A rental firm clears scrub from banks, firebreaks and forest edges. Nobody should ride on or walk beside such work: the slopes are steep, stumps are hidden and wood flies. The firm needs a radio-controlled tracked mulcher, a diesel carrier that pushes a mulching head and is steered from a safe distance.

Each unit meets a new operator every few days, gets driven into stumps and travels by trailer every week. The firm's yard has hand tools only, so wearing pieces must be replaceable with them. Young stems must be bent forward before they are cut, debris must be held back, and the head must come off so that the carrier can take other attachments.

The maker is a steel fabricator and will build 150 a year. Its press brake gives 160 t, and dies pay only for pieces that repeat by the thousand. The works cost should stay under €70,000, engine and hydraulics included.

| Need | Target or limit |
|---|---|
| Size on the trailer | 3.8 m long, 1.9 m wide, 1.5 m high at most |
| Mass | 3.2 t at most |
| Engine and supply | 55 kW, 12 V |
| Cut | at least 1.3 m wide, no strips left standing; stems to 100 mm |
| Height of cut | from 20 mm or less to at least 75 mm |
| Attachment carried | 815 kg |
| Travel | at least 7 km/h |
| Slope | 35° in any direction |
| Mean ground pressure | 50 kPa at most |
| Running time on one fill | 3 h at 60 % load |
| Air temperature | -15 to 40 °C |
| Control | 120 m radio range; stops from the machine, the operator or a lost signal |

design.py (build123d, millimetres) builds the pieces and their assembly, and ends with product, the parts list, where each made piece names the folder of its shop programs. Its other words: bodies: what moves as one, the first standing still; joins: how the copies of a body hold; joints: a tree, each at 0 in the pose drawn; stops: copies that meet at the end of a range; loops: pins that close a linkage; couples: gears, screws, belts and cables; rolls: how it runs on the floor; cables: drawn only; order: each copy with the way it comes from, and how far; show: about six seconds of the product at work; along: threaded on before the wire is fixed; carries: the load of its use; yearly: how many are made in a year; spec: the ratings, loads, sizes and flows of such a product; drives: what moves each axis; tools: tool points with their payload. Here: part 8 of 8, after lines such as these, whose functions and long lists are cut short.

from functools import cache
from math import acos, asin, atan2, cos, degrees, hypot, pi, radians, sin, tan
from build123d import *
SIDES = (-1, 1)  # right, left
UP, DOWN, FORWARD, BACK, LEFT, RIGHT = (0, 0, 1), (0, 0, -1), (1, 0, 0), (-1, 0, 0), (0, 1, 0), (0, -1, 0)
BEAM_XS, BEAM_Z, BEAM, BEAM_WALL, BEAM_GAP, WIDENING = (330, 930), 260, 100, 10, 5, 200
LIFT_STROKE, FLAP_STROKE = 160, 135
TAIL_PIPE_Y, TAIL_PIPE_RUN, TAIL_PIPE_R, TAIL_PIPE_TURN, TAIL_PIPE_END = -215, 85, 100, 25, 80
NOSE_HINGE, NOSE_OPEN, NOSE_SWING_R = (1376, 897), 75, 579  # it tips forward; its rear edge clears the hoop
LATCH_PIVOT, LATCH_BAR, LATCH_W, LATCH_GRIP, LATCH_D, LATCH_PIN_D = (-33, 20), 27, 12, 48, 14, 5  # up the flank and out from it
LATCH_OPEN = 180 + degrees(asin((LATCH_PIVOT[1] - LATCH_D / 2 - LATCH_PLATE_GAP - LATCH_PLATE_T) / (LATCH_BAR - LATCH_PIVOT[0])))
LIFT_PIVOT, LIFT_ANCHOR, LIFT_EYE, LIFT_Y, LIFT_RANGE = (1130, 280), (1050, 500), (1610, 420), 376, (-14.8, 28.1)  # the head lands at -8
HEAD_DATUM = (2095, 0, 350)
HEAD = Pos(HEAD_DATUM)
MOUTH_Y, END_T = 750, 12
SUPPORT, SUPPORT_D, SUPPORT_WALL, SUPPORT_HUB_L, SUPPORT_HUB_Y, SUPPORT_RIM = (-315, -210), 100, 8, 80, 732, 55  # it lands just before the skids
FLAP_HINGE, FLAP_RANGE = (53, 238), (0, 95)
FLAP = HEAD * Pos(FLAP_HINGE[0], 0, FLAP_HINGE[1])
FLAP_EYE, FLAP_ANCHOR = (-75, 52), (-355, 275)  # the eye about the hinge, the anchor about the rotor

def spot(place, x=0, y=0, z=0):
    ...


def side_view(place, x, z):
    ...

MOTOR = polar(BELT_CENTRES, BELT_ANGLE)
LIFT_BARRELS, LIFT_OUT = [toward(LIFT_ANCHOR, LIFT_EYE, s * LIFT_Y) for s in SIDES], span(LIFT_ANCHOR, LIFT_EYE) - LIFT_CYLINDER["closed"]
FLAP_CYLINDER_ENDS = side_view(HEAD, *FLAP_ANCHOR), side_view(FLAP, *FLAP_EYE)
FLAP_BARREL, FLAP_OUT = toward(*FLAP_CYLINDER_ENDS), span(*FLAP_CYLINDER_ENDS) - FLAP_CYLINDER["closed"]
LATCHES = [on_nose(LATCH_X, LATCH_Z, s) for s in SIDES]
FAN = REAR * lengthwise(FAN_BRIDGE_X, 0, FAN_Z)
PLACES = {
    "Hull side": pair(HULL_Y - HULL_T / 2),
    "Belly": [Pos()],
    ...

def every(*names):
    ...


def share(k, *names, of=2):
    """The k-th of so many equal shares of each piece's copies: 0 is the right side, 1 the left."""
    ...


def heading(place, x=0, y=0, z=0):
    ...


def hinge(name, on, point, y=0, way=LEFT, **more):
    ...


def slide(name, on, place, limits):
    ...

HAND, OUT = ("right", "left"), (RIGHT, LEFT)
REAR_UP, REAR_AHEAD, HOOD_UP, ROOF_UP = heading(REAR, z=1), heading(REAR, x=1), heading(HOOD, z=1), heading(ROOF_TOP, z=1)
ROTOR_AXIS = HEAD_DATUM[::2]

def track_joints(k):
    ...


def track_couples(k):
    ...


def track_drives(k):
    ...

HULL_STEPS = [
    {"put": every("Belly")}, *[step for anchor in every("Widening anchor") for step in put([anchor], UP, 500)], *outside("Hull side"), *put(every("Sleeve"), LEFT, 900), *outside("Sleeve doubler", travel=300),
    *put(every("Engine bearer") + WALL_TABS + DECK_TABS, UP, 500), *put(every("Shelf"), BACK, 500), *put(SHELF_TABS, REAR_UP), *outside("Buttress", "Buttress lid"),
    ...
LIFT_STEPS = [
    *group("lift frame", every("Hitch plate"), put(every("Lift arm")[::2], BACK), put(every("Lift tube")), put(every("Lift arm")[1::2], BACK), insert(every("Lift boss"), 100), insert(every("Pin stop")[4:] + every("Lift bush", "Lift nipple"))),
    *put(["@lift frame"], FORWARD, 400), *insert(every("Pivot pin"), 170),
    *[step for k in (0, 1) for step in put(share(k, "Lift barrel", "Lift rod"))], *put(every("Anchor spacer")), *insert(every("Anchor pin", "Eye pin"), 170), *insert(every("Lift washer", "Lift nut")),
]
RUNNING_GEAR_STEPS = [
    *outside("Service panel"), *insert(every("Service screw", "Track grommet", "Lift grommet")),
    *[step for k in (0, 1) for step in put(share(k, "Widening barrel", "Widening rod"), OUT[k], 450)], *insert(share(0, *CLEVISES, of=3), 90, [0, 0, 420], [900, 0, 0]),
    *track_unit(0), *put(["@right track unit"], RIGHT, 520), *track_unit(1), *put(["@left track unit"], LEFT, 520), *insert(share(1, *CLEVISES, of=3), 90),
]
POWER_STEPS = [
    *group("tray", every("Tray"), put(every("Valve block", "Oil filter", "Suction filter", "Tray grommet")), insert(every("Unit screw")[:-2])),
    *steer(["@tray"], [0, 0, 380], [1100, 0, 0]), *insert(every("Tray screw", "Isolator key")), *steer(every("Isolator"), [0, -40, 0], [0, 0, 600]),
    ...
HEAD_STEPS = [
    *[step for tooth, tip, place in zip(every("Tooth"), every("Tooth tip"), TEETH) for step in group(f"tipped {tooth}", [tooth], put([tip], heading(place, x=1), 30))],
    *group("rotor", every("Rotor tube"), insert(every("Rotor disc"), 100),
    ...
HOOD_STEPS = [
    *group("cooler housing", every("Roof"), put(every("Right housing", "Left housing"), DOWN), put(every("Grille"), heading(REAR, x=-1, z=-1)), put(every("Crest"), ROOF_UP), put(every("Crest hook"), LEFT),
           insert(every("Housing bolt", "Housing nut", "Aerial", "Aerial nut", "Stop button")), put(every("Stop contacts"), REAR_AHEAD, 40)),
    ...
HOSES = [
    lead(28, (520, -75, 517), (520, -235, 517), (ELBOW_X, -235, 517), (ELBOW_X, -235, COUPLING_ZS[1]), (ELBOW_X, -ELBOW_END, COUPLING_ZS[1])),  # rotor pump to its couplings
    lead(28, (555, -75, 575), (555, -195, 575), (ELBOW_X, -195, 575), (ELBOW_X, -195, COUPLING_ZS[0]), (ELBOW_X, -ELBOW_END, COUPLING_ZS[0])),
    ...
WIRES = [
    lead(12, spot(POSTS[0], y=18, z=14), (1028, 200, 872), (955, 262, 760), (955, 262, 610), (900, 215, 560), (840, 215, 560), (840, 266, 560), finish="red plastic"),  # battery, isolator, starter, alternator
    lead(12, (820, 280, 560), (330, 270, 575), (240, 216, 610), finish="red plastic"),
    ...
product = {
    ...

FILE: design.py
    "joints": [
        *track_joints(0),
        *track_joints(1),
        hinge("fan", "hull", spot(FAN)[::2], way=REAR_AHEAD),
        *[hinge(f"{HAND[k]} latch", "hull", pivot[::2], pivot[1], heading(LATCHES[k], x=1), range=[0, LATCH_OPEN], holds_by=share(k, "Latch", "Latch keeper"))
          for k, pivot in enumerate(spot(place, 0, *LATCH_PIVOT) for place in LATCHES)],
        hinge("nose", "hull", NOSE_HINGE, range=[0, NOSE_OPEN], holds_by=every("Face leaf", "Nose leaf"), after={f"{hand} latch": LATCH_OPEN for hand in HAND}),
        hinge("lift", "hull", LIFT_PIVOT, way=RIGHT, range=LIFT_RANGE),
        *[hinge(f"{HAND[k]} lift barrel", "hull", LIFT_ANCHOR, SIDES[k] * LIFT_Y) for k in (0, 1)],
        *[slide(f"{HAND[k]} lift rod", f"{HAND[k]} lift barrel", LIFT_BARRELS[k], [-LIFT_OUT, LIFT_STROKE - LIFT_OUT]) for k in (0, 1)],
        hinge("head motor", "lift", side_view(HEAD, *MOTOR), -MOUTH_Y),
        hinge("rotor", "lift", ROTOR_AXIS),
        hinge("support roller", "lift", side_view(HEAD, *SUPPORT)),
        hinge("flap", "lift", side_view(FLAP, 0, 0), range=FLAP_RANGE),
        hinge("flap barrel", "lift", FLAP_CYLINDER_ENDS[0]),
        slide("flap rod", "flap barrel", FLAP_BARREL, [-FLAP_OUT, FLAP_STROKE - FLAP_OUT]),
    ],
    "stops": [
        {"joint": "nose", "at": 0, "between": ["Nose hood-1", "Nose buffer-1"]},
        {"joint": "nose", "at": NOSE_OPEN, "between": every("Nose leaf", "Face leaf")},
        *[{"joint": f"{HAND[k]} latch", "at": at, "between": share(k, "Latch", other)} for k in (0, 1) for at, other in ((0, "Latch keeper"), (LATCH_OPEN, "Latch plate"))],
    ],
    "loops": [
        *[{"between": [f"{HAND[k]} lift rod", "lift"], "at": [LIFT_EYE[0], SIDES[k] * LIFT_Y, LIFT_EYE[1]], "axis": LEFT} for k in (0, 1)],
        {"between": ["flap rod", "flap"], "at": spot(FLAP, FLAP_EYE[0], 0, FLAP_EYE[1]), "axis": LEFT},
    ],
    "couples": [
        *track_couples(0),
        *track_couples(1),
        {"follows": "rotor", "drive": "head motor", "between": every("Rotor pulley", "Motor pulley"), "belt": "Belt-1"},
    ],
    # The "brake" of a cylinder is a lock valve in the valve block
    "drives": [
        *track_drives(0),
        *track_drives(1),
        {"joint": "lift", "by": share(0, "Lift barrel", "Lift rod"), "rated": 13500, "peak": 14900, "speed": 10, "brake": True},  # the left cylinder pulls too, 38.8 kN each
        {"joint": "flap", "by": every("Flap barrel", "Flap rod"), "rated": 1130, "peak": 1250, "speed": 35, "brake": True},  # closing; it opens with 760
        {"joint": "head motor", "by": every("Head motor", "Head motor shaft"), "rated": 190, "peak": 215, "speed": 14640},  # the rotor turns 2170 a minute; above 150 Nm the anti-stall control slows tracks and rotor to the engine's 55 kW
        {"joint": "fan", "by": every("Fan motor", "Fan"), "rated": 10, "peak": 15, "speed": 16800},
    ],
    "cables": HOSES + WIRES,
    "rolls": {"along": FORWARD, "wheels": [[f"{HAND[k]} sprocket", every("Sprocket")[k]] for k in (0, 1)]},
    "tools": [{"on": "Shell-1", "at": HEAD_DATUM, "payload_kg": 150}],  # with the head's own weight, a little over the lift's rated 815 kg
    "order": HULL_STEPS + LIFT_STEPS + RUNNING_GEAR_STEPS + POWER_STEPS + HEAD_STEPS + HOOD_STEPS,
    "show": [
        {"move": {"right track": WIDENING, "left track": WIDENING, "lift": 24, "fan": 720}, "seconds": 1.5},
        {"move": {"lift": -8, "head motor": 720, "fan": 1440}, "seconds": 1.2},
        {"move": {"roll": 900, "flap": 90, "head motor": 3600, "fan": 3600}, "seconds": 2.5, "steady": True},
        {"move": {"lift": 0, "flap": 0, "head motor": 4320, "fan": 4320}, "seconds": 1.2},
    ],
    "carries": [{"on": every("Push bar"), "newtons": 19000, "way": BACK}],  # against a stem that stands, until the tracks slip
    "spec": {
        "grams": 2800000,
        "volts": 12,
        "flows": [{"of": "exhaust gas", "in": spot(PLACES["Tail pipe"][0], -20), "out": spot(PLACES["Tail pipe"][0], TAIL_PIPE_RUN), "bore": 40}],
    },
}
